**Background**

Builders of industrial robots buy their joint motors ready to bolt on. We make motion components and want a small brushless AC servo motor with built-in position feedback for one such joint. It has no gearing and no brake.

**Goals**

- 267 W at 4,000 rpm: 0.637 N m continuously and 1.9 N m at peak.
- Cogging under 2% of rated torque, for smooth slow moves.
- The shaft bears 245 N sideways at the middle of its output end and 74 N inwards. The bearings last 20,000 h under both at full speed.
- 2,500 lines per turn, with rotor angle reported at power-up.
- Either lead can be replaced without disturbing rotor or windings.
- Making cost about 130 euros at 10,000 a year.

**Constraints**

- Machine face: flange 80 mm square, pilot 44 h7 by 3 mm, four M5 threads on a 60 mm circle, each 30 degrees from the vertical. There must be room for a 15 x 30 x 7 shaft seal, which this joint doesn't need.
- Shaft: tip 40 mm before the flange, end 11 h6 by 28 mm, key 4 x 4 x 26 mm.
- Room: 90 mm wide, 155 mm behind the flange and 105 mm up from the flange's lower edge, without leads. These leave to the right, seen from the shaft.
- Mass: 2.4 kg at most.
- Amplifier: 200 V, three-phase, 2 A continuous and 6 A peak. The power plug has four contacts. The feedback plug has nine: 5 V, 0 V, screen and three signal pairs, which carry commutation signals before counting starts.
- Surroundings: indoors, up to 40 °C, with dust and light oil mist. The machine covers the shaft side.

We run presses, winding, machining, grinding, moulding, painting and electronics lines. Regular suppliers provide castings, forgings, extrusions, sintered parts, magnets, bearings, optics and cable sets.

---

**Torque within 155 mm**

I start with the rotor, because it sets the length. With a 38 mm rotor and a 35 mm stack, rated torque needs a shear of 0.637 / (π × 0.038 × 0.035 × 0.019) = 8 kPa at the rotor's surface, and the peak needs 24 kPa. That is reasonable for neodymium without a fan. Ferrite has about a third of the remanence and would want roughly three times the stack, 70 mm more, which the room behind the flange can't give.

I choose twelve teeth and eight poles. Ten poles would use the copper better and cog less, but neighbouring coils would then have to be wound in opposite senses. With eight, every third tooth belongs to the same phase and all coils are wound alike. One unbroken wire can run from terminal pin to terminal pin, which makes a delta with four coils in parallel a side. A tooth spans 120 electrical degrees, so the third harmonic cancels and doesn't circulate in the delta.

The gap is 0.5 mm. At about 0.75 T over a tooth's share of the bore, 10.2 × 35 mm, each tooth carries 0.27 mWb. In a tooth 5.5 mm wide that is 1.4 T. With 330 turns, a coil gives 330 × 0.00027 × 1,676 / √2 = 106 V at 4,000 rpm, which leaves a 200 V amplifier room to push current. Rated power then takes about 267 / (√3 × 106) = 1.5 A. I expect 4.7 A at peak, with some saturation.

The wire is 0.2 mm. A coil holds about 34 m of it, or 19 ohm, and carries 0.22 A. Twelve coils lose 11 W cold and about 14 W warm. The coils leave about 1.5 mm between them for the winder's needle.

Cogging decides the magnets' shape. Their crowns have a radius of 11 mm, so they thin towards the edges and the field fades in gently. I estimate 0.008 N m. At full speed a 7 g magnet pulls outwards with 0.007 × 0.017 × 419² = 21 N, or 0.06 MPa on its glue. A glass band 0.3 mm thick over the crowns is the second safeguard.

**A body without a housing**

The usual layout puts the stack in an aluminium sleeve. That adds a part, a shrink fit and a joint for the heat to cross. I leave the sleeve out. The painted stack is the outside of the motor, clamped between two brackets by four M4 bolts. This serves the price aim. In return, the sheets must be bonded and the stack needs a paint finish.

The bolts set the yoke. It needs little iron for its flux, but the holes lie on a 70 mm circle, with about 4 mm between each hole and the nearest slot. The section is an 83 mm circle with flats at 80 mm and shallow flutes. That outline offers only broken arcs for a turned register, so two 3 mm dowels at each end locate the stack.

The brackets are A380 die castings. Milling them from solid would spoil the price, and iron would add about 0.5 kg to an estimated 2.1 kg, which breaks the limit. Casting asks for even 3 mm walls, 1 degree of draft outside and 2 inside, and about 0.5 mm of stock on machined faces. The front bearing seat and dowel holes are cut with the bracket held by its finished pilot, so the shaft runs true to the machine.

**The side load**

The 245 N acts 26 mm before the flange, which is 38.5 mm from the middle of the front bearing. The bearings stand 67.5 mm apart. The front one takes 245 × 106 / 67.5 = 385 N and the rear one 140 N. The 74 N inwards is under a fifth of the 385 N, too little to shorten a ball bearing's life. A 6002 in front, at 5.6 kN, lasts only about 13,000 h. A 6202 with the same bore, at 7.65 kN, gives (7,650 / 385)³ million turns, or about 33,000 h. The rear bearing is a 6000.

The front bearing is fixed. A circlip and the shaft's collar hold its inner ring, and a screwed keeper holds its outer ring. The ring stands a nominal 0.2 mm proud of the hub, so the keeper clamps it even when the ring is 0.12 mm narrow. The keeper's screws sit on a 47 mm circle, where a driver passes the 38 mm rotor. The rear bearing slides in its bore under a 40 N wave washer, which takes up stack tolerance and heat and pushes against the 74 N.

The shaft is C45, turned and ground. Bending reaches about 30 MPa at its worst sections, or 90 MPa with a notch factor of 3; C45 bears some 250 MPa in fatigue. The same load bows it by under 0.01 mm between the bearings, little against the air gap.

**Reading 2,500 lines**

A complete bought encoder would be quick to fit, but it takes too much of the 130 euros. I buy a glass disc, an infrared lamp, a lens and a sensor. The disc turns on a hub on the shaft; a moulded support holds lamp and lens and carries the sensor's board. At a radius of 14.5 mm the lines have a pitch of 0.036 mm. The grating images itself at pitch squared over wavelength, about 1.55 mm at 850 nm, with 0.35 mm allowed either way.

The stack's height alone may vary by 0.25 mm, so I don't seat the disc's hub on a shoulder. It stands 0.8 mm clear, and a gauge sets it from the support's posts before the set screw is tightened. Slots in the support's feet turn it 5 degrees each way, to phase the signals to the poles. The output key, the rotor core's tongue and the flat under the hub's set screw lie in line, which brings the disc close from the start.

**Leads over the top**

The width leaves only 5 mm beside the flange, and a lead bent out at the rear would need more than the length has left. There is 25 mm of height above the flange, so two low moulded boxes sit on top. In each, a ring crimped on the jacket lies in a pocket and takes the pull, and a rubber pad seals.

The power wires end in a latching plug that drops through a notch onto a ring-shaped connection board. The earth wire has its own screw and the most slack. The feedback wires pass through the rear bracket's shelf and a slot in the encoder's cover. The slot is open to the rim, so the cover slides off past them. The cover is drawn steel, and its length comes from the wires' loop over their plug.

**Putting it together**

The stator is stacked, insulated, wound, wedged, soldered to its board and varnished. The rotor gets its core between two brass balance plates, then magnets and band, and is balanced. The front bearing goes on with the keeper already behind it, since the keeper can't pass the balance plate. The rotor goes into the front bracket, the stator over it, then the rear bracket and bolts. The encoder is set and phased before gasket, cover, pads and boxes close the motor.

**Against the brief**

- Power and torque: 267 W, 0.637 and 1.9 N m by estimate; heating at 40 °C is to be tested.
- Current: about 1.5 and 4.7 A, to be tested. The inner phase plug is rated at 5 A, so the amplifier's limit must be set to 5 A at most; the buyer has yet to agree. If 1.9 N m takes more, a stronger plug is needed.
- Cogging: about 1.3%, to be tested.
- Shaft loads: met by calculation. Bearing life: about 33,000 h against 20,000 h at the front bearing, which is the harder loaded; its grease life at running heat has to be worked out.
- Feedback: the disc has 2,500 lines and commutation tracks. The sensor must still be chosen and its circuit designed, as neither is in the model yet; signal quality is to be tested.
- Room: met. It is 81.7 of 90 mm wide over the rear ears, 136.6 of 155 mm behind the flange and 92 of 105 mm high.
- Mass: met by estimate, 2.1 of 2.4 kg.
- Machine face, shaft end, seal recess, plugs and lead direction: met in size, with a 44 × 3 mm pilot, M5 on 60 mm, an 11 × 28 mm end and a 30 × 7 mm recess. The fits h7 and h6 must still go on the drawings.
- Dust and oil mist: to be tested. Without the seal, only the front bearing's own seals guard the shaft side, and the parts list doesn't yet call for a sealed 6202, as it must.
- Leads: met. The power lead needs only its box off; the feedback lead also needs the cover off.
- Cost: not costed. Prices and shop times must be added up before release.

Two trade-offs remain. The keeper's ears take a set, since 0.2 mm over about 6 mm bends them past yield, so a new front bearing gets a new keeper; the clamping force left is still to be calculated. And changing that bearing means taking the whole motor apart.

design.py (build123d, millimetres) builds the pieces and their assembly, and ends with product, the parts list, where each made piece names the folder of its shop programs. Its other words: bodies: what moves as one, the first standing still; joins: how the copies of a body hold; joints: a tree, each at 0 in the pose drawn; cables: drawn only; order: each copy with the way it comes from, and how far; show: about six seconds of the product at work; stands: false if it is held, hung or bolted down; mounted: what a wall, door or bench holds; part_of: the larger machine; in_place: wound, tied or threaded where it sits; yearly: how many are made in a year; spec: the ratings, loads, sizes and flows of such a product; drives: what moves each axis; tools: tool points with their payload. Part 1 of 2:

FILE: design.py
"""AC servo motor, 267 W, 4000 rpm: a lamination stack between two die-cast brackets, with an optical encoder under a drawn cap."""
import functools
import math

from build123d import *


# The motor's axis runs along y; the flange face is y = 0 and the shaft points to -y.
FLATS = 80  # flange and body, over the flats
AXIS_Z = FLATS / 2
BODY_D = 83
TOP_W = 51  # raised flat on top
TOP_EDGE_R = 1.2
FLUTE_R = 5
FLUTE_CIRCLE = 89
DRAFT = 1  # outside of the castings, degrees
CORE_DRAFT = 2
STOCK = 0.5  # on machined faces of the castings
PLASTIC_ROOT_R = 0.5  # inside corners of the mouldings
WALL = 3  # of both brackets, at the mouth
ROOM_CORNER = 2
ROOT_R = 0.8  # where walls and bosses meet a floor

# Front bracket
FLANGE_D = 90.5
FLANGE_T = 8.5
FLANGE_CHAMFER = 0.4
FRONT_L = 29
PILOT_D = 44
PILOT_H = 3
RECESS_D = 30  # for a shaft seal 15 x 30 x 7 to DIN 3760, which this version goes without
RECESS_DEPTH = 7
RECESS_CHAMFER = 0.5
SHAFT_HOLE_D = 16.5
MOUNT_CIRCLE = 60
MOUNT_ANGLES = (60, 120, 240, 300)
MOUNT_THREAD = (5, 4.2, 10, 12.5)  # thread, tap drill, thread depth, drilled depth
MOUNT_CHAMFER = 0.4
FRONT_WALL = 3.5
FRONT_HUB_R = 20.5
MOUNT_BOSS_D = 8.6
FRONT_RIB_W = 2.6
RIB_Y = 15.5  # where ribs and mounting bosses end
POCKET_CORNER = 1.4
POCKET_LEDGE = 0.2
RELIEF_D = 28  # clears the inner ring and the circlip
RELIEF_Y = 5.6
LEAD_IN = 0.5

# Bearings: bore, outside, width, inner ring's outside
FRONT_BEARING = (15, 35, 11, 21.4)  # 6202, fixed
REAR_BEARING = (10, 26, 8, 15.1)  # 6000, floating
FRONT_BEARING_Y = 7
REAR_BEARING_Y = 76
JOURNAL_FIT = 0.004  # k5
SEAT_FIT = 0.01  # H7
KEEPER_Y = FRONT_BEARING_Y + FRONT_BEARING[2]
KEEPER_NIP = 0.2  # the outer ring stands so far proud of the hub, so that the keeper clamps it at any width (0 to -0.12, ISO 492)
HUB_FACE_Y = KEEPER_Y - KEEPER_NIP
KEEPER_T = 1.5
KEEPER_BORE = 30
KEEPER_D = 44
KEEPER_CIRCLE = 47
KEEPER_EAR_R = 4.2
KEEPER_BOSS_D = 6.2
KEEPER_ANGLES = (0, 90, 180, 270)
KEEPER_THREAD = (3, 2.5, 7.5, 9.5)
CIRCLIP_T = 1  # DIN 471, 15 x 1
CIRCLIP_GROOVE = (14.3, 1.1)
WAVE_WASHER = (21.4, 25.6, 0.3, 1.4)  # bore, outside, sheet, fitted height (3.2 free, 40 N)

# Stator
SHEET = 0.5
SHEETS = 70
STACK_L = SHEET * SHEETS  # stacked to height within 0.25, with a sheet more or less
STACK_INSET = 0.2  # meets the drafted brackets
SEAM_GROOVE = (1.5, 0.6)  # radius, depth: underneath, for the laser seam that ties all sheets to earth
SLOTS = 12
HALF_PITCH = 180 / SLOTS
TOOTH_ANGLES = [HALF_PITCH * (2 * k + 1) for k in range(SLOTS)]
FLUTE_ANGLES = [a for a in TOOTH_ANGLES if abs(a - 90) > HALF_PITCH]
BORE_D = 39
TOOTH_W = 5.5
SHOE_R = 21  # back of the tooth's shoe
YOKE_R = 29.5  # floor of the slot
SLOT_MOUTH = 2
SLOT_CORNER = 0.5
LINER_T = 0.25
LINER_LIP = 1.8
LINER_PROUD = 2  # past each end of the stack: creepage from wire to iron
LINER_L = STACK_L + 2 * LINER_PROUD
COIL_CORNER = 1
SADDLE_T = LINER_PROUD + COIL_CORNER
GUARD_T = 1  # walls of the end insulators
GUARD_H = 7.5
GUARD_PLAY = 0.05
WEDGE = (5.3, 0.5)  # shuts the slot's mouth and laps both lips of the liner: 2.3 of creepage from wire to shoe
COIL_SPAN = (22.2, 29.2)  # along the tooth, from behind the wedges
COIL_GAP = 0.8  # to the middle of the slot: the winder's needle passes between two coils
WIRE_D = 0.24  # over the enamel
PIN = (0.8, 10)  # one terminal pin a tooth
PIN_PHASES = ("W", "U", "V")  # in turn from the first tooth: the coils from U to V face south poles when the index is at the sensor
PIN_R = 20.9
PIN_PRESS = 0.04
PIN_POST = (19.7, 6, 4)  # inner face, height, depth of its hole
WRAP = (1.3, 1, 0.3)  # of wire on a pin: outside, length, gap under it
PIN_HOLE = 1.1
STAND_CIRCLE = 64.4  # three stands carry the connection board
STAND_ANGLES = (90, 210, 300)  # unequal, so that it goes on one way only
STAND = (3, 9.5)  # width, height
STAND_PEG = (1.9, 3.3)  # enters the board before the pins do
STAND_HOLE = 2
PEG_CIRCLE = 67
PEG_HOLE = 3
TIE_CIRCLE = 70
TIE_ANGLES = (45, 135, 225, 315)
TIE_HOLE = 4.5
TIE_THREAD = (4, 3.3, 9, 11.5)
TIE_BOSS_R = 3.8
DOWEL_CIRCLE = 72
DOWEL_ANGLES = (0, 180)
DOWEL = (3, 10)
DOWEL_HOLE = DOWEL[0] - 0.03  # reamed tight
DOWEL_DEPTH = 7
DOWEL_BOSS_R = 3.3
DOWEL_PLAY = 0.05
BOARD_T = 1.6
RING_BOARD = (37, 59)  # bore and outside of the connection board
RING_BOARD_TAB = (12, 32)  # under the phase socket: width, reach
PHASE_AT = (-8, -24.5)  # the socket's middle pin; the boards' y points down in the motor
PHASE_PITCH = 3  # Molex Micro-Fit 3.0
PHASE_HOLE = 1.02
PHASE_PEG = (3, 4.32)  # its hole, and how far it stands before the pins

# Rotor
POLES = 8
CORE_D = 32
CORE_SEAT_D = 16
CORE_PRESS = 0.04
CORE_HOLES = (24, 3.5)  # circle, diameter
CORE_KEYWAY = (4, 1)  # in line with the output key and the encoder's flat: it clocks the poles
TONGUE_PLAY = 0.1
RIB_W = 1.2
RIB_H = 0.8
GLUE = 0.03
MAGNET_W = 11
CROWN_R = 11  # with the width, it keeps cogging under 0.01 N m, or 1.5% of the rated torque
MAGNET_END_PLAY = 0.4  # to each balance plate
MAGNET_L = STACK_L - 2 * MAGNET_END_PLAY
ROTOR_D = 38
BAND_T = 0.3  # over the crowns
BAND_FILL_D = 35.6  # its epoxy fills the dips between them
PLATE_D = 37
PLATE_T = 2

# Shaft
SHAFT_OUT = 40
SHAFT_D = 11
SHAFT_END_L = 28
KEY = (4, 4, 26)  # DIN 6885, one end round
KEYWAY_W = KEY[0] - 0.02  # P9
KEYWAY_DEPTH = 2.5
KEYWAY_L = 26.2
CENTRE_HOLE = (1.6, 3.2, 3.5)  # drill, mouth, depth
SHAFT_CHAMFER = 0.4
UNDERCUT = (0.2, 1.1)  # depth and width, at ground shoulders
REAR_Y = FRONT_L + STACK_L
HUB_Y = 103.5  # the encoder's hub, as a gauge sets it
HUB_SLIDE = 0.8  # to its shoulder: takes up what stack, brackets and support scatter
STUB_Y = HUB_Y - HUB_SLIDE
STUB_D = 6
STUB_FLAT = (2.5, 0.7)  # for the set screw: from the axis, from the shoulder
STUB_PLAY = 0.01  # g5
SHAFT_STEPS = [  # diameter, and where it ends
    (SHAFT_D, SHAFT_END_L - SHAFT_OUT),
    (13, -10.5),
    (14, -4),
    (FRONT_BEARING[0] + JOURNAL_FIT, KEEPER_Y),
    (19, FRONT_L - PLATE_T),  # collar
    (CORE_SEAT_D, REAR_Y + PLATE_T + 1),  # knurled
    (13, REAR_BEARING_Y),
    (REAR_BEARING[0] + JOURNAL_FIT, REAR_BEARING_Y + REAR_BEARING[2] + 1),
    (9.5, STUB_Y),
    (STUB_D - STUB_PLAY, HUB_Y + 6.5),
]

# Rear bracket, measured from its face on the stack
REAR_L = 27
FLUTE_L = 20.5
EAR_CIRCLE = 88
EAR_ANGLES = (35, 145, 215, 325)
EAR_R = 4.8
EAR_BLEND = 3
EAR_THREAD = (3, 2.5, 9.5, 11)  # through
EAR_STOP = (5, 1.6)  # the cap seats on these, which sets its gasket's squeeze at 20%
EAR_CHAMFER = 0.3
SHELF_END = 53.5
SHELF_END_R = 0.6
SHELF_R = 39
SHELF_LOW = 31.3
SHELF_DIMPLE = (-21.5, 37, 2.6, 0.6)  # in its end face: sideways, up, diameter, depth
DECK_X = (-22.5, 14)  # raised strip under the boxes
DECK_Z = 41.5
WAY_X = (-12, 4)  # slot for the encoder's wires
NOTCH_X = (PHASE_AT[0] - 5.8, PHASE_AT[0] + 5.8)  # over the phase socket
NOTCH_L = 19
SLOT_Y = 31.5
END_WALL = (21, 24)
REAR_HUB_R = 16.5
REAR_SEAT_Y = REAR_BEARING_Y - REAR_Y - 1
REAR_SEAT_FLOOR = REAR_BEARING_Y - REAR_Y + REAR_BEARING[2] + WAVE_WASHER[3]
REAR_HOLE_D = 12  # bored in line with the seat, as the datum for the spigot
RIM_BORE = 71
SPIGOT = (46, 1.5)  # centres the encoder
TIE_SEAT = (7.5, 22.5)  # counterbore, and where its floor lies
EARTH_AT = (1.4, 4.4)  # on the deck, under the front box
EARTH_TURN = 186
BOSS_Y = 18
M3_BOSS_D = 7.4

# Encoder
SUPPORT_Y = REAR_Y + END_WALL[1]
SUPPORT_WALL = 2
SUPPORT_H = 16
SUPPORT_BORE = 19
SUPPORT_PLAY = 0.04  # its turned seat on the spigot
FOOT_CIRCLE = 59
FOOT_T = 2.5
FOOT_W = 13
TRIM = 5  # degrees each way in the feet's slots, to phase the encoder to the poles
POST_CIRCLE = 42
POST_D = 5
PILOT_ANGLES = (15, 165)  # two pegs put the board's sensor on the track
PILOT_POST_D = 3.6
PILOT_PEG = (2, 2.6)
PILOT_PEG_PLAY = 0.05
TRACK_R = 14.5
LAMP_LEAD_R = 21
LAMP_PITCH = 2.5
LAMP_CAN = (4.7, 2.8)  # TO-46 with a flat window
LAMP_FLANGE = (5.4, 0.4)
LAMP_LEG = 3
LAMP_CHIP = 1  # above its base
LENS = (6, 1.5, 0.96)  # diameter, rim, bulge
LENS_FOCUS = 8.6  # from its flat face to the chip, at 850 nm and through the lamp's window
LAMP_TUBE_R = 4.1
HUB_D = 16
HUB_FLANGE = (18, 4.5, 5.5)  # diameter, from, to
HUB_L = 7
HUB_CHAMFER = 0.3
SET_SCREW_AT = 2.6
DISC = (12, 33, 1)
DISC_PLAY = 0.1  # room to centre its track to 0.01 under the microscope, with the index over the set screw, before the glue sets
DISC_Y = HUB_Y + HUB_FLANGE[2]
LENS_Y = DISC_Y - 3.4
LAMP_Y = LENS_Y - LENS_FOCUS - LAMP_CHIP
# The 0.08 source behind the f 10 lens spreads by 0.008 rad, which blurs the 0.036 lines by 0.012 at the sensor.
# Gap and the sensor's own window put its diodes where the grating images itself: pitch squared over wavelength, 1.55, +-0.35.
OPTICAL_GAP = 1.3
SENSOR_H = 0.9
ENCODER_BOARD_D = 52  # a driver passes it to the support's screws
ENCODER_BOARD_HOLE = 2.5
ENCODER_BOARD_Y = DISC_Y + DISC[2] + OPTICAL_GAP + SENSOR_H
POST_H = ENCODER_BOARD_Y - SUPPORT_Y - SUPPORT_H
SOCKET_R = 19.5
SOCKET_PITCH = 2  # JST PH
SOCKET_HOLE = 0.75
SIGNALS = 9

# Cap
GASKET_T = 2  # free
GASKET_HOLE = EAR_STOP[0] + 0.2
GASKET_PLAY = 0.1
COLLAR_NIP = 0.15  # the gasket's collar in the cap's bore, and the rubber in its slot
RIM_PLAY = 0.4  # to the shelf
CAP_Y = REAR_Y + REAR_L + EAR_STOP[1]
CAP_D = 76
CAP_L = 44
CAP_T = 1
CAP_EDGE_R = 5
CAP_ROOT_R = 1.5
CAP_INSET = 0.15
M3_CLEAR = 3.4
WASHER_T = 0.5

# Cable boxes, measured from the motor's middle plane and their own underside
BOX_Y = (74.5, 106.5)
BOX_X = (-20.5, 12.5)
BOX_W = 22
BOX_H = 9.5
BOX_SLOPE = (-11.5, 4.7)  # where the roof starts to fall, and its height at the low end
BOX_WALL = 1.6
BOX_CORNER = 1.2
BOX_SCREWS = [(8.5, -7.5), (8.5, 7.5), (-17.5, 0)]
BOX_SEATS = (6, 6, 4.8)
BOX_COUNTERBORE = 4.8
M25_CLEAR = 2.9
BOX_FOOT_D = 4.5  # three feet stand on the deck and set the pad's squeeze at 20%
GRIP_X = (4.5, 11.5)  # arch and saddle seal on the cable here
FERRULE_X = (7, 10)  # a ring crimped on the jacket lies in a pocket of the arch, which takes the cable's pull and push
FERRULE = (7, 8.4)  # bore and outside, as crimped
FERRULE_PLAY = 0.1
GRIP_R = 3.6  # squeezes the jacket by 10%
SADDLE_HALF = 4.8
SADDLE_NIP = 0.5
PAD_T = 1  # fitted
PAD_FREE = 1.25
PAD_LIP = 1.5
LIP_NIP = 0.3
TONGUE_NIP = 0.7
GROMMET = (1.3, 7)  # wall, and reach below the deck
WINDOW_CORNER = 2
WINDOW = (-4, 9, 9)  # middle, width and length of the wires' way through the encoder's pad
POWER_WINDOW = (-4.9, 18.6, 18.4)  # likewise, round the phase plug and the earth screw
BOX_Z = AXIS_Z + DECK_Z + PAD_T

# Leads
CABLE_D = 8
CABLE_Z = BOX_Z + CABLE_D / 2
POWER_WIRE_D = 1.8
SIGNAL_WIRE_D = 1.1
SLEEVE_L = 36
POWER_PITCH = 5.08  # Commercial MATE-N-LOK
SIGNAL_PITCH = 4.5  # JST EL
CONTACT_Z = 3  # where a wire meets its contact, from the plug's back


def tan(degrees):
    return math.tan(math.radians(degrees))


def polar(radius, degrees):
    return radius * math.cos(math.radians(degrees)), radius * math.sin(math.radians(degrees))


def on_circle(diameter, angles):
    return [polar(diameter / 2, a) for a in angles]


def across(y):
    """The plane across the axis at y, as seen from the shaft: a positive extrusion runs forward."""
    return Plane.XZ.offset(-y)


def half_section(points, plane=Plane.XY):
    """An outline to revolve. A point is (radius, height), or (radius, height, corner radius)."""
    with BuildSketch() as section:
        with BuildLine():
            Polyline([p[:2] for p in points], close=True)
        make_face()
        for p in points:
            if len(p) > 2:
                fillet(section.vertices().sort_by_distance((*p[:2], 0))[0], p[2])
    return plane * section.sketch


def drilled(d, depth):
    """Half section of a drilled hole that runs down from the origin."""
    return [(0, 0), (d / 2, 0), (d / 2, -depth), (0, -depth - d / 2 / tan(70))]


def hole_tool(points):
    with BuildPart() as tool:
        revolve(half_section(points, Plane.XZ), Axis.Z)
    return tool.part


def tapped_hole(d, core, thread, depth, chamfer=0.2):
    return hole_tool([(0, 0), (d / 2 + chamfer, 0), (d / 2, -chamfer), (d / 2, -thread), (core / 2, -thread), *drilled(core, depth)[2:]])


def facing_back(y):
    """The plane across the axis at y whose holes run forward. Patterns on it are upside down."""
    return Plane((0, y, 0), x_dir=(1, 0, 0), z_dir=(0, 1, 0))


def top_flat(inset=0, low=0):
    """Section of the raised flat, from low upward."""
    with BuildSketch() as flat:
        add(strip((inset - TOP_W / 2, TOP_W / 2 - inset), low, FLATS / 2 - inset))
        if inset < TOP_EDGE_R:
            fillet(flat.vertices().group_by(Axis.Y)[-1], TOP_EDGE_R - inset)
    return flat.sketch


def body_outline(inset=0):
    """The fluted section that brackets and stack share."""
    with BuildSketch() as outline:
        Circle(BODY_D / 2 - inset)
        Rectangle(FLATS - 2 * inset, FLATS - 2 * inset, mode=Mode.INTERSECT)
        add(top_flat(inset))
        with Locations(*on_circle(FLUTE_CIRCLE, FLUTE_ANGLES)):
            Circle(FLUTE_R + inset, mode=Mode.SUBTRACT)
    return outline.sketch


def eared_outline(inset=0):
    """The rear bracket's rim with its four ears."""
    with BuildSketch() as outline:
        Circle(BODY_D / 2 - inset)
        Rectangle(FLATS - 2 * inset, FLATS - 2 * inset, mode=Mode.INTERSECT)
        for angle in EAR_ANGLES:
            with Locations(polar(EAR_CIRCLE / 2 - EAR_R, angle)):
                SlotCenterToCenter(2 * EAR_R, 2 * (EAR_R - inset), rotation=angle)
        corners = outline.vertices().filter_by(lambda v: abs(math.hypot(v.X, v.Y) - BODY_D / 2 + inset) < 0.01 and max(abs(v.X), abs(v.Y)) < FLATS / 2 - 1)
        fillet(corners, EAR_BLEND + inset)
    return outline.sketch


def rib(start, end, width):
    """The footprint of a rib or boss with round ends."""
    with BuildSketch() as footprint:
        middle = ((start[0] + end[0]) / 2, (start[1] + end[1]) / 2)
        SlotCenterPoint(middle, end, width)
    return footprint.sketch


def disc(at, radius):
    with BuildSketch() as footprint:
        with Locations(at):
            Circle(radius)
    return footprint.sketch


def strip(span, low, high):
    with BuildSketch() as footprint:
        with Locations((span[0], low)):
            Rectangle(span[1] - span[0], high - low, align=Align.MIN)
    return footprint.sketch


# ---------------------------------------------------------------- housing

def room_outline():
    """Mouth of a bracket's hollow: an even wall, with bosses for tie bolts and dowels."""
    with BuildSketch() as outline:
        add(body_outline(WALL))
        with Locations(*on_circle(TIE_CIRCLE, TIE_ANGLES)):
            Circle(TIE_BOSS_R, mode=Mode.SUBTRACT)
        with Locations(*on_circle(DOWEL_CIRCLE, DOWEL_ANGLES)):
            Circle(DOWEL_BOSS_R, mode=Mode.SUBTRACT)
        offset(amount=-ROOM_CORNER)
        offset(amount=ROOM_CORNER)
    return outline.sketch


def edges_at(part, y):
    return part.edges().filter_by(lambda edge: all(abs((edge @ t).Y - y) < 0.001 for t in (0, 0.5, 1)))


@functools.cache
def front_room():
    """What the die's core leaves hollow in the front bracket: four pockets between ribs, and the room above them."""
    mouth, top, lean = FRONT_L + STOCK, KEEPER_Y + STOCK, tan(CORE_DRAFT)
    seat, floor = FRONT_BEARING[1] / 2 - 0.4, FRONT_BEARING_Y + STOCK
    with BuildSketch() as hub:
        Circle(FRONT_HUB_R)
        for angle in KEEPER_ANGLES:
            add(rib(polar(FRONT_HUB_R - 2, angle), polar(KEEPER_CIRCLE / 2, angle), KEEPER_BOSS_D))
        fillet(hub.vertices().filter_by(lambda v: abs(math.hypot(v.X, v.Y) - FRONT_HUB_R) < 0.01), POCKET_CORNER)
    with BuildSketch() as pockets:
        add(room_outline())
        offset(amount=(RIB_Y - mouth) * lean)
        add(hub.sketch, mode=Mode.SUBTRACT)
        with PolarLocations(0, 2, 0, 180):
            Rectangle(FLATS, FRONT_RIB_W, mode=Mode.SUBTRACT)
        for mount, tie in zip(on_circle(MOUNT_CIRCLE, MOUNT_ANGLES), on_circle(TIE_CIRCLE, TIE_ANGLES)):
            add([disc(mount, MOUNT_BOSS_D / 2), rib(mount, tie, FRONT_RIB_W)], mode=Mode.SUBTRACT)
        offset(amount=-POCKET_CORNER - POCKET_LEDGE)
        offset(amount=POCKET_CORNER)
    with BuildPart() as room:
        extrude(across(mouth) * room_outline(), amount=mouth - RIB_Y, taper=CORE_DRAFT)
        extrude(across(RIB_Y) * hub.sketch, amount=RIB_Y - top, taper=CORE_DRAFT, mode=Mode.SUBTRACT)
        extrude(across(RIB_Y) * pockets.sketch, amount=RIB_Y - FRONT_WALL, taper=CORE_DRAFT)
        fillet(edges_at(room.part, FRONT_WALL), ROOT_R)
        revolve(half_section([(0, floor), (seat - (top - floor) * lean, floor, 1), (seat, top), (0, top)]), Axis.Y)
    return room.part


@functools.cache
def front_casting():
    """The front bracket as it leaves the die, which parts behind the flange."""
    face, nose, floor = -STOCK, -PILOT_H - STOCK, RECESS_DEPTH - PILOT_H - STOCK
    with BuildPart() as casting:
        with BuildSketch(across(FLANGE_T)):
            Circle(FLANGE_D / 2)
            Rectangle(FLATS, FLATS, mode=Mode.INTERSECT)
        extrude(amount=FLANGE_T - face, taper=DRAFT)
        extrude(across(FLANGE_T) * body_outline(), amount=FLANGE_T - FRONT_L - STOCK, taper=DRAFT)
        revolve(half_section([(0, nose), (PILOT_D / 2 + 0.4, nose), (PILOT_D / 2 + 0.6, face, 0.6), (PILOT_D / 2 + 2, face), (PILOT_D / 2 + 2, 0), (0, 0)]), Axis.Y)
        revolve(half_section([(0, nose), (RECESS_D / 2 - 0.3, nose), (RECESS_D / 2 - 0.75, floor, 1), (0, floor)]), Axis.Y, mode=Mode.SUBTRACT)
        add(front_room(), mode=Mode.SUBTRACT)
        with Locations(across(face)), Locations(*on_circle(MOUNT_CIRCLE, MOUNT_ANGLES)):
            Cone(1.4, 1.85, FLANGE_T, align=(Align.CENTER, Align.CENTER, Align.MAX), mode=Mode.SUBTRACT)  # cored leads
    return casting.part


FRONT_FACE_CUT = [(FLANGE_D / 2 + 1, 0), (PILOT_D / 2, 0), (PILOT_D / 2, 0.3 - PILOT_H), (PILOT_D / 2 - 0.3, -PILOT_H)]
RECESS_CUT = [(RECESS_D / 2 + RECESS_CHAMFER, -PILOT_H), (RECESS_D / 2, RECESS_CHAMFER - PILOT_H), (RECESS_D / 2, RECESS_DEPTH - PILOT_H), (SHAFT_HOLE_D / 2, RECESS_DEPTH - PILOT_H)]
FRONT_SEAT_R = (FRONT_BEARING[1] + SEAT_FIT) / 2
FRONT_SEAT_CUT = [(FRONT_SEAT_R + LEAD_IN, HUB_FACE_Y), (FRONT_SEAT_R, HUB_FACE_Y - LEAD_IN), (FRONT_SEAT_R, FRONT_BEARING_Y), (RELIEF_D / 2, FRONT_BEARING_Y), (RELIEF_D / 2, RELIEF_Y), (SHAFT_HOLE_D / 2, RELIEF_Y)]
KEEPER_FACE_R = KEEPER_CIRCLE / 2 + KEEPER_EAR_R


def make_front_bracket():
    far = FLANGE_D / 2 + 5
    with BuildPart() as bracket:
        add(front_casting())
        turned = [(0, -10), (far, -10), (far, 0), *FRONT_FACE_CUT[1:], *RECESS_CUT, *FRONT_SEAT_CUT[::-1], (KEEPER_FACE_R, HUB_FACE_Y), (KEEPER_FACE_R, FRONT_L), (far, FRONT_L), (far, FRONT_L + 5), (0, FRONT_L + 5)]
        revolve(half_section(turned), Axis.Y, mode=Mode.SUBTRACT)
        face = bracket.faces().filter_by(Plane.XZ).filter_by_position(Axis.Y, -0.01, 0.01).sort_by(SortBy.AREA)[-1]
        chamfer(face.outer_wire().edges(), FLANGE_CHAMFER)
        with Locations(across(0)), Locations(*on_circle(MOUNT_CIRCLE, MOUNT_ANGLES)):
            add(tapped_hole(*MOUNT_THREAD, chamfer=MOUNT_CHAMFER), mode=Mode.SUBTRACT)
        with Locations(facing_back(HUB_FACE_Y)), Locations(*on_circle(KEEPER_CIRCLE, KEEPER_ANGLES)):
            add(tapped_hole(*KEEPER_THREAD), mode=Mode.SUBTRACT)
        with Locations(facing_back(FRONT_L)):
            with Locations(*on_circle(TIE_CIRCLE, TIE_ANGLES)):
                add(tapped_hole(*TIE_THREAD), mode=Mode.SUBTRACT)
            with Locations(*on_circle(DOWEL_CIRCLE, DOWEL_ANGLES)):
                add(dowel_hole(), mode=Mode.SUBTRACT)
    return bracket.part


def dowel_hole():
    return tapped_hole(DOWEL_HOLE, DOWEL[0] - 0.2, DOWEL_DEPTH - 1, DOWEL_DEPTH, chamfer=0.3)


@functools.cache
def rear_room():
    """What the die's core leaves hollow in the rear bracket, with the notch for the power wires."""
    mouth, top, lean, wall = -STOCK, REAR_SEAT_Y - STOCK, tan(CORE_DRAFT), END_WALL[0]
    seat, floor = REAR_BEARING[1] / 2 - 0.4, REAR_SEAT_FLOOR - STOCK
    bosses = [(disc((0, 0), REAR_HUB_R + (wall - top) * lean), top)]
    bosses += [(rib(polar(FOOT_CIRCLE / 2, angle), polar(DOWEL_CIRCLE / 2, angle), M3_BOSS_D), BOSS_Y) for angle in DOWEL_ANGLES]
    with BuildPart() as room:
        extrude(across(mouth) * room_outline(), amount=mouth - wall, taper=CORE_DRAFT)
        for footprint, height in bosses:
            extrude(across(wall) * footprint, amount=wall - height, taper=CORE_DRAFT, mode=Mode.SUBTRACT)
        fillet(edges_at(room.part, wall), ROOT_R)
        revolve(half_section([(0, floor), (seat - (floor - top) * lean, floor, 1), (seat, top), (0, top)]), Axis.Y)
        extrude(across(mouth) * strip((NOTCH_X[0] - 0.6, NOTCH_X[1] + 0.6), SHELF_LOW, DECK_Z + 5), amount=mouth - NOTCH_L, taper=CORE_DRAFT)
    return room.part


@functools.cache
def rear_casting():
    """The rear bracket as it leaves the die, which parts where the flutes end."""
    thinner = (REAR_L - FLUTE_L) * tan(DRAFT)
    deck = across(FLUTE_L) * strip(DECK_X, FLATS / 2 - WALL, DECK_Z + 0.8)
    floor, spigot = END_WALL[1], END_WALL[1] + SPIGOT[1]
    with BuildPart() as casting:
        extrude(across(FLUTE_L) * body_outline(), amount=FLUTE_L + STOCK, taper=DRAFT)
        extrude(across(FLUTE_L) * eared_outline(), amount=FLUTE_L - REAR_L, taper=DRAFT)
        with BuildPart(mode=Mode.PRIVATE) as shelf:
            extrude(across(FLUTE_L) * top_flat(low=SHELF_LOW - thinner), amount=FLUTE_L - SHELF_END, taper=DRAFT)
            fillet(edges_at(shelf.part, SHELF_END).filter_by(lambda edge: edge.center().Z > SHELF_LOW + 1), SHELF_END_R)
        add(shelf.part)
        with BuildSketch(across(REAR_L)):
            with Locations(*on_circle(EAR_CIRCLE, EAR_ANGLES)):
                Circle(EAR_STOP[0] / 2)
        extrude(amount=-EAR_STOP[1], taper=CORE_DRAFT)
        extrude(deck, amount=FLUTE_L + STOCK, taper=DRAFT)
        extrude(deck, amount=FLUTE_L - SHELF_END, taper=DRAFT)
        extrude(across(SHELF_END) * disc(SHELF_DIMPLE[:2], SHELF_DIMPLE[2] / 2), amount=SHELF_DIMPLE[3], taper=30, mode=Mode.SUBTRACT)
        # Recess for the encoder, and the shelf's hollow underside
        revolve(half_section([(0, spigot), (SPIGOT[0] / 2 + 0.3, spigot), (SPIGOT[0] / 2 + 0.5, floor + 0.3), (RIM_BORE / 2 - 0.3, floor + 0.3, 0.8), (RIM_BORE / 2, REAR_L), (SHELF_R, REAR_L),
                              (SHELF_R + (SHELF_END - REAR_L) * tan(DRAFT), SHELF_END), (0, SHELF_END)]), Axis.Y, mode=Mode.SUBTRACT)
        extrude(across(SHELF_END) * strip((WAY_X[0] - 0.6, WAY_X[1] + 0.6), SHELF_LOW, DECK_Z + 5), amount=SHELF_END - SLOT_Y, taper=1.4, mode=Mode.SUBTRACT)
        add(rear_room(), mode=Mode.SUBTRACT)
    return casting.part


REAR_SEAT_R = (REAR_BEARING[1] + SEAT_FIT) / 2
FOOT_FACE_R = RIM_BORE / 2 - 1.2
DECK_HOLES = [(x, y - REAR_Y + dy) for y in BOX_Y for x, dy in BOX_SCREWS]


def make_rear_bracket():
    far, floor = FLANGE_D / 2 + 5, END_WALL[1]
    with BuildPart() as bracket:
        add(rear_casting())
        bored = [(0, -5), (far, -5), (far, 0), (REAR_HUB_R + 1, 0), (REAR_HUB_R + 1, REAR_SEAT_Y), (REAR_SEAT_R + LEAD_IN, REAR_SEAT_Y), (REAR_SEAT_R, REAR_SEAT_Y + LEAD_IN),
                 (REAR_SEAT_R, REAR_SEAT_FLOOR), (REAR_HOLE_D / 2, REAR_SEAT_FLOOR), (REAR_HOLE_D / 2, REAR_L), (0, REAR_L)]
        revolve(half_section(bored), Axis.Y, mode=Mode.SUBTRACT)
        revolve(half_section([(SPIGOT[0] / 2, floor), (FOOT_FACE_R, floor), (FOOT_FACE_R, REAR_L), (SPIGOT[0] / 2, REAR_L)]), Axis.Y, mode=Mode.SUBTRACT)
        extrude(Plane.XY.offset(DECK_Z) * strip((-TOP_W / 2, TOP_W / 2), -1, SHELF_END + 1), amount=2, mode=Mode.SUBTRACT)
        with Locations(across(0)), Locations(*on_circle(DOWEL_CIRCLE, DOWEL_ANGLES)):
            add(dowel_hole(), mode=Mode.SUBTRACT)
        with Locations(facing_back(REAR_L)):
            with Locations(*on_circle(TIE_CIRCLE, TIE_ANGLES)):
                CounterBoreHole(TIE_HOLE / 2, TIE_SEAT[0] / 2, REAR_L - TIE_SEAT[1], REAR_L + 1)
        with Locations(across(FLUTE_L)), Locations(*on_circle(EAR_CIRCLE, EAR_ANGLES)):
            add(tapped_hole(*EAR_THREAD, chamfer=EAR_CHAMFER), mode=Mode.SUBTRACT)
        with Locations(across(BOSS_Y)), Locations(*on_circle(FOOT_CIRCLE, DOWEL_ANGLES)):
            Cylinder(3 / 2, REAR_L - BOSS_Y, align=(Align.CENTER, Align.CENTER, Align.MAX), mode=Mode.SUBTRACT)  # M3
        with Locations(*[(x, y, DECK_Z) for x, y in DECK_HOLES]):
            Cylinder(2.5 / 2, DECK_Z - SHELF_LOW + 1, align=(Align.CENTER, Align.CENTER, Align.MAX), mode=Mode.SUBTRACT)  # M2.5
        with Locations((*EARTH_AT, DECK_Z)):
            Cylinder(3 / 2, DECK_Z - SHELF_LOW + 1, align=(Align.CENTER, Align.CENTER, Align.MAX), mode=Mode.SUBTRACT)  # M3
    return bracket.part


def make_keeper():
    """Drawn flat, although its screws pull the ears down by the nip"""
    with BuildPart() as keeper:
        with BuildSketch() as flat:
            Circle(KEEPER_D / 2)
            with Locations(*on_circle(KEEPER_CIRCLE, KEEPER_ANGLES)):
                Circle(KEEPER_EAR_R)
            fillet(flat.vertices().filter_by(lambda v: abs(math.hypot(v.X, v.Y) - KEEPER_D / 2) < 0.01), 2)
            Circle(KEEPER_BORE / 2, mode=Mode.SUBTRACT)
            with Locations(*on_circle(KEEPER_CIRCLE, KEEPER_ANGLES)):
                Circle(M3_CLEAR / 2, mode=Mode.SUBTRACT)
        extrude(amount=KEEPER_T)
    return keeper.part


def cap_rim(play, hole):
    """Outline of the cap's flange or its gasket, cut back by play where it passes under the shelf."""
    with BuildSketch() as rim:
        add(eared_outline(CAP_INSET))
        add(strip((-FLATS / 2, FLATS / 2), SHELF_LOW - play, FLATS), mode=Mode.SUBTRACT)
        Circle(SHELF_R - play)
        with Locations(*on_circle(EAR_CIRCLE, EAR_ANGLES)):
            Circle(hole / 2, mode=Mode.SUBTRACT)
    return rim.sketch


def cap_faces(reach):
    """Inner and outer line of the drawn cup, from the axis out to reach."""
    r = CAP_D / 2
    inner = [(0, CAP_L - CAP_T), (r - CAP_T, CAP_L - CAP_T, CAP_EDGE_R - CAP_T), (r - CAP_T, 0, CAP_ROOT_R + CAP_T), (reach, 0)]
    outer = [(0, CAP_L), (r, CAP_L, CAP_EDGE_R), (r, CAP_T, CAP_ROOT_R), (reach, CAP_T)]
    return inner, outer


def window(size):
    """The wires' way through a pad, measured sideways from the motor's middle plane and lengthwise from the middle of its box."""
    with BuildSketch() as opening:
        with Locations((size[0], 0)):
            RectangleRounded(*size[1:], WINDOW_CORNER)
    return opening.sketch


def grommet_outline(front, shrink=0):
    """Round behind the encoder's wires and square in front, measured sideways from the motor's middle plane and lengthwise from the middle of their box."""
    half, back = WINDOW[1] / 2 + GROMMET[0] - shrink, WINDOW[2] / 2 + GROMMET[0] - shrink
    with BuildSketch() as outline:
        add(strip((WINDOW[0] - half, WINDOW[0] + half), front, back))
        fillet(outline.vertices().group_by(Axis.Y)[-1], WINDOW_CORNER + GROMMET[0] - shrink)
    return outline.sketch


def cap_slot():
    """Open to the rim, so that the cap slides on and off past the wires. The gasket's tab and the pad's grommet fill it."""
    return Pos(0, BOX_Y[1] - CAP_Y) * grommet_outline(CAP_Y - BOX_Y[1] - 1, COLLAR_NIP)


def make_cap():
    inner, outer = cap_faces(EAR_CIRCLE / 2 + EAR_R + 1)
    with BuildPart() as cap:
        revolve(half_section(inner + outer[::-1]), Axis.Y)
        extrude(across(-1) * cap_rim(RIM_PLAY, M3_CLEAR), amount=-CAP_L - 2, mode=Mode.INTERSECT)
        extrude(Plane.XY.offset(SHELF_LOW) * cap_slot(), amount=FLATS / 2 - SHELF_LOW, mode=Mode.SUBTRACT)
    return cap.part


def make_cap_gasket():
    """Drawn free. Its ears lie round the bracket's stops. Its collar follows the bend of the cap's rim, so that a band 3 wide
    is squeezed under the shelf too, where the cap has no flat flange; its tab butts on the encoder's pad."""
    bore, collar, high, reach = RIM_BORE / 2, CAP_D / 2 - CAP_T + COLLAR_NIP, SLOT_Y - REAR_L + LIP_NIP, EAR_CIRCLE / 2 + EAR_R + 1
    half = WINDOW[1] / 2 + GROMMET[0]
    with BuildPart() as gasket:
        revolve(half_section([(bore, 0), (reach, 0), (reach, GASKET_T), (collar, GASKET_T, CAP_ROOT_R + CAP_T), (collar, high), (bore, high)]), Axis.Y)
        with BuildSketch(across(0)):
            add(strip((WINDOW[0] - half, WINDOW[0] + half), 0, FLATS / 2))
            Circle(bore + 0.5, mode=Mode.SUBTRACT)
        extrude(amount=-high)
        extrude(across(-1) * cap_rim(GASKET_PLAY, GASKET_HOLE), amount=-high - 2, mode=Mode.INTERSECT)
    return gasket.part


def box_footprint(inset=0):
    with BuildSketch() as footprint:
        with Locations((sum(BOX_X) / 2, 0)):
            RectangleRounded(BOX_X[1] - BOX_X[0] - 2 * inset, BOX_W - 2 * inset, BOX_CORNER)
    return footprint.sketch


def box_roof(drop=0):
    """Side outline of all that lies above the box's roof."""
    fall = (BOX_H - BOX_SLOPE[1]) / (BOX_SLOPE[0] - BOX_X[0])
    low, knee = BOX_SLOPE[1] - fall - drop * math.hypot(1, fall), BOX_SLOPE[0] + drop * (math.hypot(1, fall) - 1) / fall
    return half_section([(BOX_X[0] - 1, low), (knee, BOX_H - drop), (BOX_X[1] + 1, BOX_H - drop), (BOX_X[1] + 1, BOX_H + 1), (BOX_X[0] - 1, BOX_H + 1)], Plane.XZ)


@functools.cache
def box_room():
    """The hollow of a cable box, with the ferrule's pocket and the tunnel that squeezes the cable's jacket."""
    r = CABLE_D / 2
    with BuildPart() as room:
        with BuildSketch():
            with Locations((BOX_X[0] + BOX_WALL, 0)):
                RectangleRounded(GRIP_X[0] - BOX_X[0] - BOX_WALL, BOX_W - 2 * BOX_WALL, 1, align=(Align.MIN, Align.CENTER))
        extrude(amount=BOX_H, taper=DRAFT)
        extrude(box_roof(BOX_WALL), amount=BOX_W, both=True, mode=Mode.SUBTRACT)
        fillet(room.edges().filter_by(lambda edge: min((edge @ t).Z for t in (0, 1)) > 1), PLASTIC_ROOT_R)
        extrude(Plane.XY.offset(BOX_H) * rib((BOX_X[0], 0), BOX_SCREWS[2], 7), amount=-BOX_H, taper=DRAFT, mode=Mode.SUBTRACT)
        pocket = (FERRULE_X[0] - FERRULE_PLAY, FERRULE_X[1], FERRULE[1] / 2 + FERRULE_PLAY, SADDLE_HALF)
        for start, end, arch, foot in ((GRIP_X[0] - 1, GRIP_X[1], GRIP_R, SADDLE_HALF), pocket, (GRIP_X[1], BOX_X[1], r, r)):
            with BuildSketch(Plane.YZ.offset(start)):
                Trapezoid(2 * (foot + r * tan(DRAFT)), r, 90 - DRAFT, align=(Align.CENTER, Align.MIN))
                with Locations((0, r)):
                    Circle(arch)
            extrude(amount=end - start)
    return room.part


def make_cable_box():
    with BuildPart() as box:
        extrude(box_footprint(), amount=BOX_H, taper=DRAFT)
        extrude(box_roof(), amount=BOX_W, both=True, mode=Mode.SUBTRACT)
        roof = box.faces().filter_by(lambda face: face.normal_at().Z > 0.5)
        fillet(ShapeList(set(roof.edges())).filter_by(lambda edge: edge.length < BOX_W - 1 or abs(edge.center().Y) > 1), 0.5)
        add(box_room(), mode=Mode.SUBTRACT)
        with Locations(*BOX_SCREWS):
            Cylinder(BOX_FOOT_D / 2, PAD_T, align=(Align.CENTER, Align.CENTER, Align.MAX))
        with Locations(*[(*at, seat) for at, seat in zip(BOX_SCREWS, BOX_SEATS)]):
            Cone(BOX_COUNTERBORE / 2 - 0.05, BOX_COUNTERBORE / 2 + 0.05, BOX_H / 2, align=(Align.CENTER, Align.CENTER, Align.MIN), mode=Mode.SUBTRACT)
            Hole(M25_CLEAR / 2, BOX_H)
        with Locations((BOX_SCREWS[0][0], 0, BOX_H)):
            Hole(0.8, 0.3)  # gate dimple
    return box.part


def box_pad():
    """The rubber sheet under a box, drawn free, with a saddle each side of the ferrule that presses the cable into the box's arch."""
    with BuildPart() as pad:
        extrude(box_footprint(), amount=PAD_FREE)
        for span in ((GRIP_X[0], FERRULE_X[0]), (FERRULE_X[1], GRIP_X[1])):
            extrude(Plane.XY.offset(PAD_FREE) * strip(span, -SADDLE_HALF, SADDLE_HALF), amount=CABLE_D / 2 + SADDLE_NIP)
        with Locations((sum(GRIP_X) / 2, 0, PAD_FREE + CABLE_D / 2)):
            Cylinder(GRIP_R, GRIP_X[1] - GRIP_X[0], rotation=(0, 90, 0), mode=Mode.SUBTRACT)
        with Locations((sum(FERRULE_X) / 2, 0, PAD_FREE + CABLE_D / 2)):
            Cylinder(FERRULE[1] / 2, FERRULE_X[1] - FERRULE_X[0], rotation=(0, 90, 0), mode=Mode.SUBTRACT)
    return pad.part


def pad_holes(size):
    with BuildSketch() as holes:
        add(window(size))
        with Locations(*BOX_SCREWS):
            Circle(BOX_FOOT_D / 2)
    return holes.sketch


def make_power_pad():
    """Its lip presses on the stack and the bracket's face, and shuts the notch."""
    drop = DECK_Z - FLATS / 2 + STACK_INSET + LIP_NIP
    face = REAR_Y - BOX_Y[0]
    with BuildPart() as pad:
        add(box_pad())
        with BuildSketch(Plane.XY.offset(-drop)):
            with Locations((sum(BOX_X) / 2, face - PAD_LIP / 2 + LIP_NIP)):
                RectangleRounded(BOX_X[1] - BOX_X[0], PAD_LIP, 0.5)
        extrude(amount=drop + PAD_FREE)
        extrude(strip(NOTCH_X, face, -POWER_WINDOW[2] / 2), amount=-drop, dir=(0, 0, 1))
        extrude(pad_holes(POWER_WINDOW), amount=5, both=True, mode=Mode.SUBTRACT)
    return pad.part


def make_encoder_pad():
    """Its tongue fills the shelf's slot and presses on the cap; its grommet fills the cap's slot."""
    with BuildPart() as pad:
        add(box_pad())
        extrude(strip(WAY_X, -BOX_W / 2, BOX_W / 2), amount=-8, dir=(0, 0, 1))
        with Locations((0, 0, -DECK_Z)):
            Cylinder(CAP_D / 2 - TONGUE_NIP, 2 * BOX_W, rotation=(90, 0, 0), mode=Mode.SUBTRACT)
        extrude(grommet_outline(-BOX_W / 2), amount=-GROMMET[1], dir=(0, 0, 1))
        extrude(pad_holes(WINDOW), amount=GROMMET[1], both=True, mode=Mode.SUBTRACT)
    return pad.part


# ---------------------------------------------------------------- stator but for the stack's outside

def beside_tooth(radial, side):
    """A point given along and beside a tooth, in the frame of the slot next to it."""
    point = Vector(radial, side).rotate(Axis.Z, -HALF_PITCH)
    return point.X, point.Y


def slot_wall(inset, lip):
    """Corners of a slot, from one shoe round to the other."""
    side, floor = TOOTH_W / 2 + inset, YOKE_R - inset
    half = [beside_tooth(SHOE_R + inset, lip), beside_tooth(SHOE_R + inset, side), beside_tooth(floor, side)]
    return [*half, beside_tooth(floor, floor * tan(HALF_PITCH)), *[(x, -y) for x, y in half[::-1]]]


def slot_outline():
    wall = slot_wall(0, SHOE_R * tan(HALF_PITCH) - SLOT_MOUTH / 2 / math.cos(math.radians(HALF_PITCH)))
    inside = BORE_D / 2 - 1
    return half_section([(inside, wall[0][1]), wall[0], *[(*p, SLOT_CORNER) for p in wall[1:-1]], wall[-1], (inside, wall[-1][1])])


STACK_HOLES = [(TIE_HOLE, on_circle(TIE_CIRCLE, TIE_ANGLES)), (DOWEL[0] + DOWEL_PLAY, on_circle(DOWEL_CIRCLE, DOWEL_ANGLES)), (PEG_HOLE, on_circle(PEG_CIRCLE, (90, 270)))]


def make_stator_lamination():
    with BuildPart() as lamination:
        with BuildSketch():
            add(body_outline(STACK_INSET))
            Circle(BORE_D / 2, mode=Mode.SUBTRACT)
            with Locations((0, STACK_INSET - FLATS / 2 - SEAM_GROOVE[0] + SEAM_GROOVE[1])):
                Circle(SEAM_GROOVE[0], mode=Mode.SUBTRACT)
            with PolarLocations(0, SLOTS):
                add(slot_outline(), mode=Mode.SUBTRACT)
            for d, places in STACK_HOLES:
                with Locations(*places):
                    Circle(d / 2, mode=Mode.SUBTRACT)
        extrude(amount=SHEET)
    return lamination.part


def liner_wall(inset):
    return slot_wall(inset, TOOTH_W / 2 + LINER_LIP)


def make_slot_liner():
    outer, inner = liner_wall(0), liner_wall(LINER_T)[::-1]
    with BuildPart() as liner:
        section = [outer[0], *[(*p, SLOT_CORNER) for p in outer[1:-1]], outer[-1], inner[0], *[(*p, SLOT_CORNER - LINER_T) for p in inner[1:-1]], inner[-1]]
        extrude(half_section(section), amount=LINER_L, dir=(0, 0, 1))
    return liner.part


WEDGE_R = liner_wall(LINER_T)[0][0]  # it lies on the tips of the lips
PIN_PLACES = on_circle(2 * PIN_R, TOOTH_ANGLES)
STAND_PLACES = on_circle(STAND_CIRCLE, STAND_ANGLES)


def make_slot_wedge():
    with BuildPart() as wedge:
        with BuildSketch():
            RectangleRounded(LINER_L, WEDGE[0], 1)
        extrude(amount=WEDGE[1])
    return wedge.part


def make_end_insulator():
    """A saddle on each tooth, between an inner guard and the outer ring. The liners' ends stand inside all three. The post on each guard holds
    a terminal pin, and keeps the turns off the wedges' way. At the front, posts and stands stay empty."""
    inner, outer, half = SHOE_R - GUARD_PLAY, YOKE_R + GUARD_PLAY, TOOTH_W / 2 - GUARD_PLAY
    post_face, post_h, hole_depth = PIN_POST
    peg_r, peg_h = STAND_PEG[0] / 2, STAND_PEG[1]
    with BuildPart() as insulator:
        with BuildSketch():
            RegularPolygon(outer + GUARD_T, SLOTS, major_radius=False)
        extrude(amount=GUARD_H, taper=0.5)
        for angle, at in zip(STAND_ANGLES, STAND_PLACES):
            extrude(rib(polar(outer, angle), at, STAND[0]), amount=STAND[1], taper=0.5)
        with Locations((0, 0, STAND[1])), Locations(*STAND_PLACES):
            add(hole_tool([(0, 0), (peg_r, 0), (peg_r - 0.03, peg_h - 1), (peg_r / 2, peg_h), (0, peg_h)]))
        with BuildSketch(Plane.XY.offset(STAND[1])):
            RegularPolygon(outer + STAND[1] * tan(0.5), SLOTS, major_radius=False)
        extrude(amount=-STAND[1], taper=0.5, mode=Mode.SUBTRACT)
        with BuildPart(mode=Mode.PRIVATE) as tooth:
            saddle = [(-half, 0), (half, 0), (half, SADDLE_T, COIL_CORNER), (-half, SADDLE_T, COIL_CORNER)]
            extrude(half_section(saddle, Plane.YZ.offset(inner - 0.5)), amount=outer - inner + 1, dir=(1, 0, 0))
            extrude(strip((inner - GUARD_T, inner), -4.2, 4.2), amount=post_h, taper=0.5)
            extrude(strip((post_face, COIL_SPAN[0]), -half + COIL_CORNER, half - COIL_CORNER), amount=post_h, taper=0.5)
            with Locations((PIN_R, 0, post_h)):
                Hole((PIN[0] - PIN_PRESS) / 2, hole_depth)
        with PolarLocations(0, SLOTS, HALF_PITCH):
            add(tooth.part)
        for angle in (90, 270):
            with BuildSketch():
                add(rib(polar(outer, angle), polar(PEG_CIRCLE / 2, angle), 5))
                RegularPolygon(outer + 0.5, SLOTS, major_radius=False, mode=Mode.SUBTRACT)
            extrude(amount=1.2)
            with Locations(polar(PEG_CIRCLE / 2, angle)):
                Cone(PEG_HOLE / 2 - 0.2, PEG_HOLE / 2 - 0.08, 2.5, align=(Align.CENTER, Align.CENTER, Align.MAX))
    return insulator.part


def make_terminal_pin():
    with BuildPart() as pin:
        Cylinder(PIN[0] / 2, PIN[1], align=(Align.CENTER, Align.CENTER, Align.MIN))
        chamfer(pin.edges().filter_by(GeomType.CIRCLE), 0.25)
    return pin.part

def make_coil():
    """330 turns of 0.2 wire, deeper towards the yoke. The winder wraps the wire on the tooth's own pin, winds the coil anticlockwise as seen from
    the bore, and goes on to the next tooth's pin: current that way makes the shoe a north pole. The wraps are dip-soldered."""
    eye = (TOOTH_W + 2 * LINER_T, STACK_L + 2 * SADDLE_T)
    with BuildPart() as coil:
        for radial in COIL_SPAN:
            build = radial * tan(HALF_PITCH) - COIL_GAP - eye[0] / 2
            with BuildSketch(Plane.YZ.offset(radial)):
                RectangleRounded(eye[0] + 2 * build, eye[1] + 2 * build, COIL_CORNER + build)
        loft(ruled=True)
        with BuildSketch(Plane.YZ):
            RectangleRounded(*eye, COIL_CORNER)
        extrude(amount=YOKE_R, mode=Mode.SUBTRACT)
        for k, leaves in enumerate(((24.5, 0, 2.3), (27, 1.5, 3.1))):
            start = Vector(leaves) + Vector(0, 0, eye[1] / 2)
            wrap = Vector(*polar(PIN_R, 2 * k * HALF_PITCH), STACK_L / 2 + PIN_POST[1] + (k + 1) * (WRAP[1] + WRAP[2]) - WRAP[1] / 2)
            extrude(Plane(start, z_dir=wrap - start) * disc((0, 0), WIRE_D / 2), amount=(wrap - start).length)
            with Locations(wrap):
                Cylinder(WRAP[0] / 2, WRAP[1])
                Cylinder(PIN[0] / 2, WRAP[1], mode=Mode.SUBTRACT)
    return coil.part


PHASE_PINS = [(PHASE_AT[0] + PHASE_PITCH * k, PHASE_AT[1]) for k in (1, 0, -1)]  # U, V, W
PHASE_SOCKET = (12.65, 4.4, 0.98, 8.92)  # width, height, reach behind and before the pins
PHASE_SILO = (2.5, 7)  # side, length
PHASE_CATCH = (0.6, 2)  # height, and its place behind the mouth
PHASE_PLUG = (9.85, 4, 7)  # width, height, length outside the socket


def make_connection_board():
    with BuildPart() as board:
        with BuildSketch() as outline:
            Circle(RING_BOARD[1] / 2)
            for angle, at in zip(STAND_ANGLES, STAND_PLACES):
                add(rib(polar(PIN_R, angle), at, 5))
            with Locations((PHASE_AT[0], 0)):
                RectangleRounded(RING_BOARD_TAB[0], RING_BOARD_TAB[1], 1, align=(Align.CENTER, Align.MAX))
            fillet(outline.vertices().filter_by(lambda v: abs(math.hypot(v.X, v.Y) - RING_BOARD[1] / 2) < 0.01 and abs(v.Y) > 0.01), 1)
            Circle(RING_BOARD[0] / 2, mode=Mode.SUBTRACT)
            for d, places in ((PIN_HOLE, PIN_PLACES), (STAND_HOLE, STAND_PLACES), (PHASE_HOLE, PHASE_PINS), (PHASE_PEG[0], [(PHASE_AT[0], PHASE_AT[1] - PHASE_PEG[1])])):
                with Locations(*places):
                    Circle(d / 2, mode=Mode.SUBTRACT)
        extrude(amount=BOARD_T)
    return board.part


def phase_silos(play):
    """Section of the three ways, seen from the pins towards the mouth; the cut corners of the first key the plug."""
    with BuildSketch() as silos:
        with GridLocations(PHASE_PITCH, 0, len(PHASE_PINS), 1):
            Rectangle(PHASE_SILO[0] + play, PHASE_SILO[0] + play)
        chamfer(silos.vertices().group_by(Axis.Y)[0].sort_by(Axis.X)[:2], 0.6)
    return Pos(0, PHASE_SOCKET[1] / 2) * silos.sketch


def make_phase_socket():
    """Molex 43650-0300, right-angled, with its mouth to +y."""
    wide, high, back, mouth = PHASE_SOCKET
    catch, place = PHASE_CATCH
    with BuildPart() as socket:
        with BuildSketch() as body:
            add(strip((-wide / 2, wide / 2), -back, mouth))
            chamfer(body.vertices().group_by(Axis.Y)[-1], 1)
        extrude(amount=high)
        extrude(across(mouth) * phase_silos(0.06), amount=PHASE_SILO[1], mode=Mode.SUBTRACT)
        extrude(half_section([(mouth - place, high), (mouth, high), (mouth - place, high + catch)], Plane.YZ), amount=0.7, both=True)
        with Locations((0, PHASE_PEG[1])):
            Cylinder(PHASE_PEG[0] / 2 - 0.05, 3.2, align=(Align.CENTER, Align.CENTER, Align.MAX))
        with GridLocations(PHASE_PITCH, 0, len(PHASE_PINS), 1):
            Cylinder(0.4, 3.2, align=(Align.CENTER, Align.CENTER, Align.MAX))
            with Locations((0, mouth - PHASE_SILO[1], high / 2)):
                Cylinder(0.32, 5, rotation=(-90, 0, 0), align=(Align.CENTER, Align.CENTER, Align.MIN))
    return socket.part


def make_phase_plug():
    """Molex 43645-0300 with its contacts and its latch."""
    _, high, _, mouth = PHASE_SOCKET
    wide, thick, length = PHASE_PLUG
    catch, place = PHASE_CATCH
    hook, arm, root = mouth - place - 0.05, high + catch + 0.1, mouth + length - 2
    with BuildPart() as plug:
        extrude(across(mouth) * strip((-wide / 2, wide / 2), (high - thick) / 2, (high + thick) / 2), amount=-length)
        extrude(across(mouth) * phase_silos(0), amount=PHASE_SILO[1] - 0.1)
        latch = [(root + 1, high / 2), (root + 1, arm + 0.8), (hook - 1.5, arm + 0.8), (hook - 1.5, arm), (hook - 0.3, high + 0.1), (hook, high + 0.1), (hook, arm), (root, arm), (root, high / 2)]
        extrude(half_section(latch, Plane.YZ), amount=1.7, both=True)
        with Locations(facing_back(mouth + length)), Locations((0, -high / 2)), GridLocations(PHASE_PITCH, 0, len(PHASE_PINS), 1):
            CounterBoreHole(0.32, POWER_WIRE_D / 2 + 0.1, CONTACT_Z, length + PHASE_SILO[1])
    return plug.part


# ---------------------------------------------------------------- rotor

def shaft_outline(extra=None):
    """(radius, y) from the tip to the encoder's end. A low step is all lead-in. extra: grinding stock on the radius, by step."""
    radii = [0, *(d / 2 + (extra or {}).get(k, 0) for k, (d, _) in enumerate(SHAFT_STEPS)), 0]
    points = []
    for before, after, y in zip(radii, radii[1:], [-SHAFT_OUT, *(end for _, end in SHAFT_STEPS)]):
        low, high, way = min(before, after), max(before, after), 1 if after > before else -1
        lead = high - low if high - low < 2 * SHAFT_CHAMFER else SHAFT_CHAMFER
        step = [(low, y)] * (0 < low < high - lead - 0.01) + [(high - lead, y), (high, y + way * lead)]
        points += step[::way]
    return points


SHAFT_GROOVES = [  # floor diameter, from, width
    (SHAFT_D - 2 * UNDERCUT[0], SHAFT_STEPS[0][1] - UNDERCUT[1], UNDERCUT[1]),
    (CIRCLIP_GROOVE[0], FRONT_BEARING_Y - CIRCLIP_GROOVE[1], CIRCLIP_GROOVE[1]),
    (FRONT_BEARING[0] - 2 * UNDERCUT[0], KEEPER_Y - UNDERCUT[1], UNDERCUT[1]),
    (REAR_BEARING[0] - 2 * UNDERCUT[0], REAR_BEARING_Y, UNDERCUT[1]),
    (STUB_D - 2 * UNDERCUT[0], STUB_Y, UNDERCUT[1]),
]
SHAFT_END = SHAFT_STEPS[-1][1]
CORE_KEYWAY_Y = (FRONT_L + 0.2, REAR_Y + PLATE_T + 2)  # centres of its round ends; the rear one lies past the seat


def make_shaft():
    pilot, mouth, depth = CENTRE_HOLE
    centre = [(0, 0), (mouth / 2, 0), (pilot / 2, -(mouth - pilot) / 2 / tan(30)), *drilled(pilot, depth)[2:]]
    with BuildPart() as shaft:
        revolve(half_section([(0, -SHAFT_OUT), *shaft_outline(), (0, SHAFT_END)]), Axis.Y)
        for d, start, width in SHAFT_GROOVES:
            revolve(strip((d / 2, d), start, start + width), Axis.Y, mode=Mode.SUBTRACT)
        with Locations(across(-SHAFT_OUT), facing_back(SHAFT_END)):
            add(hole_tool(centre), mode=Mode.SUBTRACT)
        with BuildSketch(Plane.XY.offset(SHAFT_D / 2 - KEYWAY_DEPTH)):
            with Locations((0, -SHAFT_OUT)):
                SlotOverall(2 * KEYWAY_L, KEYWAY_W, rotation=90)
        extrude(amount=KEYWAY_DEPTH, mode=Mode.SUBTRACT)
        extrude(Plane.XY.offset(CORE_SEAT_D / 2 - CORE_KEYWAY[1]) * rib(*[(0, y) for y in CORE_KEYWAY_Y], CORE_KEYWAY[0]), amount=CORE_KEYWAY[1], mode=Mode.SUBTRACT)
        extrude(Plane.XY.offset(STUB_FLAT[0]) * strip((-STUB_D / 2, STUB_D / 2), STUB_Y + STUB_FLAT[1], SHAFT_END), amount=STUB_D / 2, mode=Mode.SUBTRACT)
    return shaft.part


def make_key():
    with BuildPart() as key:
        with BuildSketch():
            SlotOverall(2 * KEY[2], KEY[0], rotation=90)
            Rectangle(KEY[0], KEY[2], align=(Align.CENTER, Align.MIN), mode=Mode.INTERSECT)
        extrude(amount=KEY[1])
        chamfer(key.faces().sort_by(Axis.Z)[-1].edges(), 0.2)
    return key.part


def core_bore():
    """With the tongue that enters the shaft's keyway, under the middle of a pole."""
    with BuildSketch() as bore:
        Circle((CORE_SEAT_D - CORE_PRESS) / 2)
        with Locations((0, -CORE_SEAT_D / 2)):
            RectangleRounded(CORE_KEYWAY[0] - TONGUE_PLAY, 2 * (CORE_KEYWAY[1] - TONGUE_PLAY), 0.25, mode=Mode.SUBTRACT)
    return bore.sketch


def make_rotor_lamination():
    with BuildPart() as lamination:
        with BuildSketch():
            Circle(CORE_D / 2)
            with PolarLocations(CORE_D / 2, POLES, 180 / POLES):
                RectangleRounded(2 * RIB_H, RIB_W, 0.3)  # ribs that space the magnets
            add(core_bore(), mode=Mode.SUBTRACT)
            with PolarLocations(CORE_HOLES[0] / 2, POLES):
                Circle(CORE_HOLES[1] / 2, mode=Mode.SUBTRACT)
        extrude(amount=SHEET)
    return lamination.part


def ring(bore, outside, length):
    with BuildPart() as part:
        with BuildSketch():
            Circle(outside / 2)
            Circle(bore / 2, mode=Mode.SUBTRACT)
        extrude(amount=length)
    return part.part


def make_balance_plate():
    return ring(CORE_SEAT_D - CORE_PRESS, PLATE_D, PLATE_T)


def crown(grow=0):
    """A magnet's section, before its seat is hollowed."""
    with BuildSketch() as section:
        with Locations((ROTOR_D / 2 - BAND_T - GLUE - CROWN_R, 0)):
            Circle(CROWN_R + grow)
        add(strip((0, ROTOR_D), -MAGNET_W / 2 - grow, MAGNET_W / 2 + grow), mode=Mode.INTERSECT)
    return section.sketch


def make_magnet():
    """Thinner towards its edges, and oriented parallel to its sides. Magnetised on the finished rotor, north under the key and then in turn."""
    with BuildPart() as magnet:
        with BuildSketch():
            add(crown())
            Circle(CORE_D / 2 + GLUE, mode=Mode.SUBTRACT)
        extrude(amount=MAGNET_L)
    return magnet.part


def make_band():
    """Wound wet from plate to plate."""
    with BuildPart() as band:
        add(ring(BAND_FILL_D, ROTOR_D, STACK_L))
        with BuildSketch(Plane.XY.offset(MAGNET_END_PLAY - GLUE)):
            with PolarLocations(0, POLES):
                add(crown(GLUE))
        extrude(amount=MAGNET_L + 2 * GLUE, mode=Mode.SUBTRACT)
    return band.part


def ball_track(bearing, play):
    """The ring of room that the balls run in."""
    bore, outside, width, _ = bearing
    return Plane.XZ * disc(((bore + outside) / 4, width / 2), 0.15 * (outside - bore) + play)


def make_inner_ring(bearing):
    bore, _, width, shoulder = bearing
    with BuildPart() as inner:
        add(ring(bore, shoulder, width))
        revolve(ball_track(bearing, 0.03), Axis.Z, mode=Mode.SUBTRACT)
    return inner.part


def make_outer_ring(bearing):
    _, outside, width, shoulder = bearing
    r, land, gap = outside / 2, outside / 2 - (outside - shoulder) / 5, shoulder / 2 + 0.05
    with BuildPart() as outer:
        revolve(half_section([(gap, 0.3), (land, 0.3), (land, 0), (r - 0.4, 0), (r, 0.4), (r, width - 0.4), (r - 0.4, width), (land, width), (land, width - 0.3), (gap, width - 0.3)], Plane.XZ), Axis.Z)
        revolve(ball_track(bearing, 0), Axis.Z)
    return outer.part


def make_circlip():
    inner, lug, back, eye = CIRCLIP_GROOVE[0] / 2, 3.6, 2.2, 3.35
    with BuildPart() as circlip:
        with BuildSketch():
            with Locations((0, 0.2 * back)):
                Circle(inner + 0.8 * back)
            with Locations((-eye, -0.6 * inner), (eye, -0.6 * inner)):
                Rectangle(3.4, inner + lug, align=(Align.CENTER, Align.MAX))
            Circle(inner + lug, mode=Mode.INTERSECT)
            Circle(inner, mode=Mode.SUBTRACT)
            Rectangle(3.3, inner + 2 * lug, align=(Align.CENTER, Align.MAX), mode=Mode.SUBTRACT)
            with Locations((-eye, -8.4), (eye, -8.4)):
                Circle(0.85, mode=Mode.SUBTRACT)  # for the pliers
        extrude(amount=CIRCLIP_T)
    return circlip.part
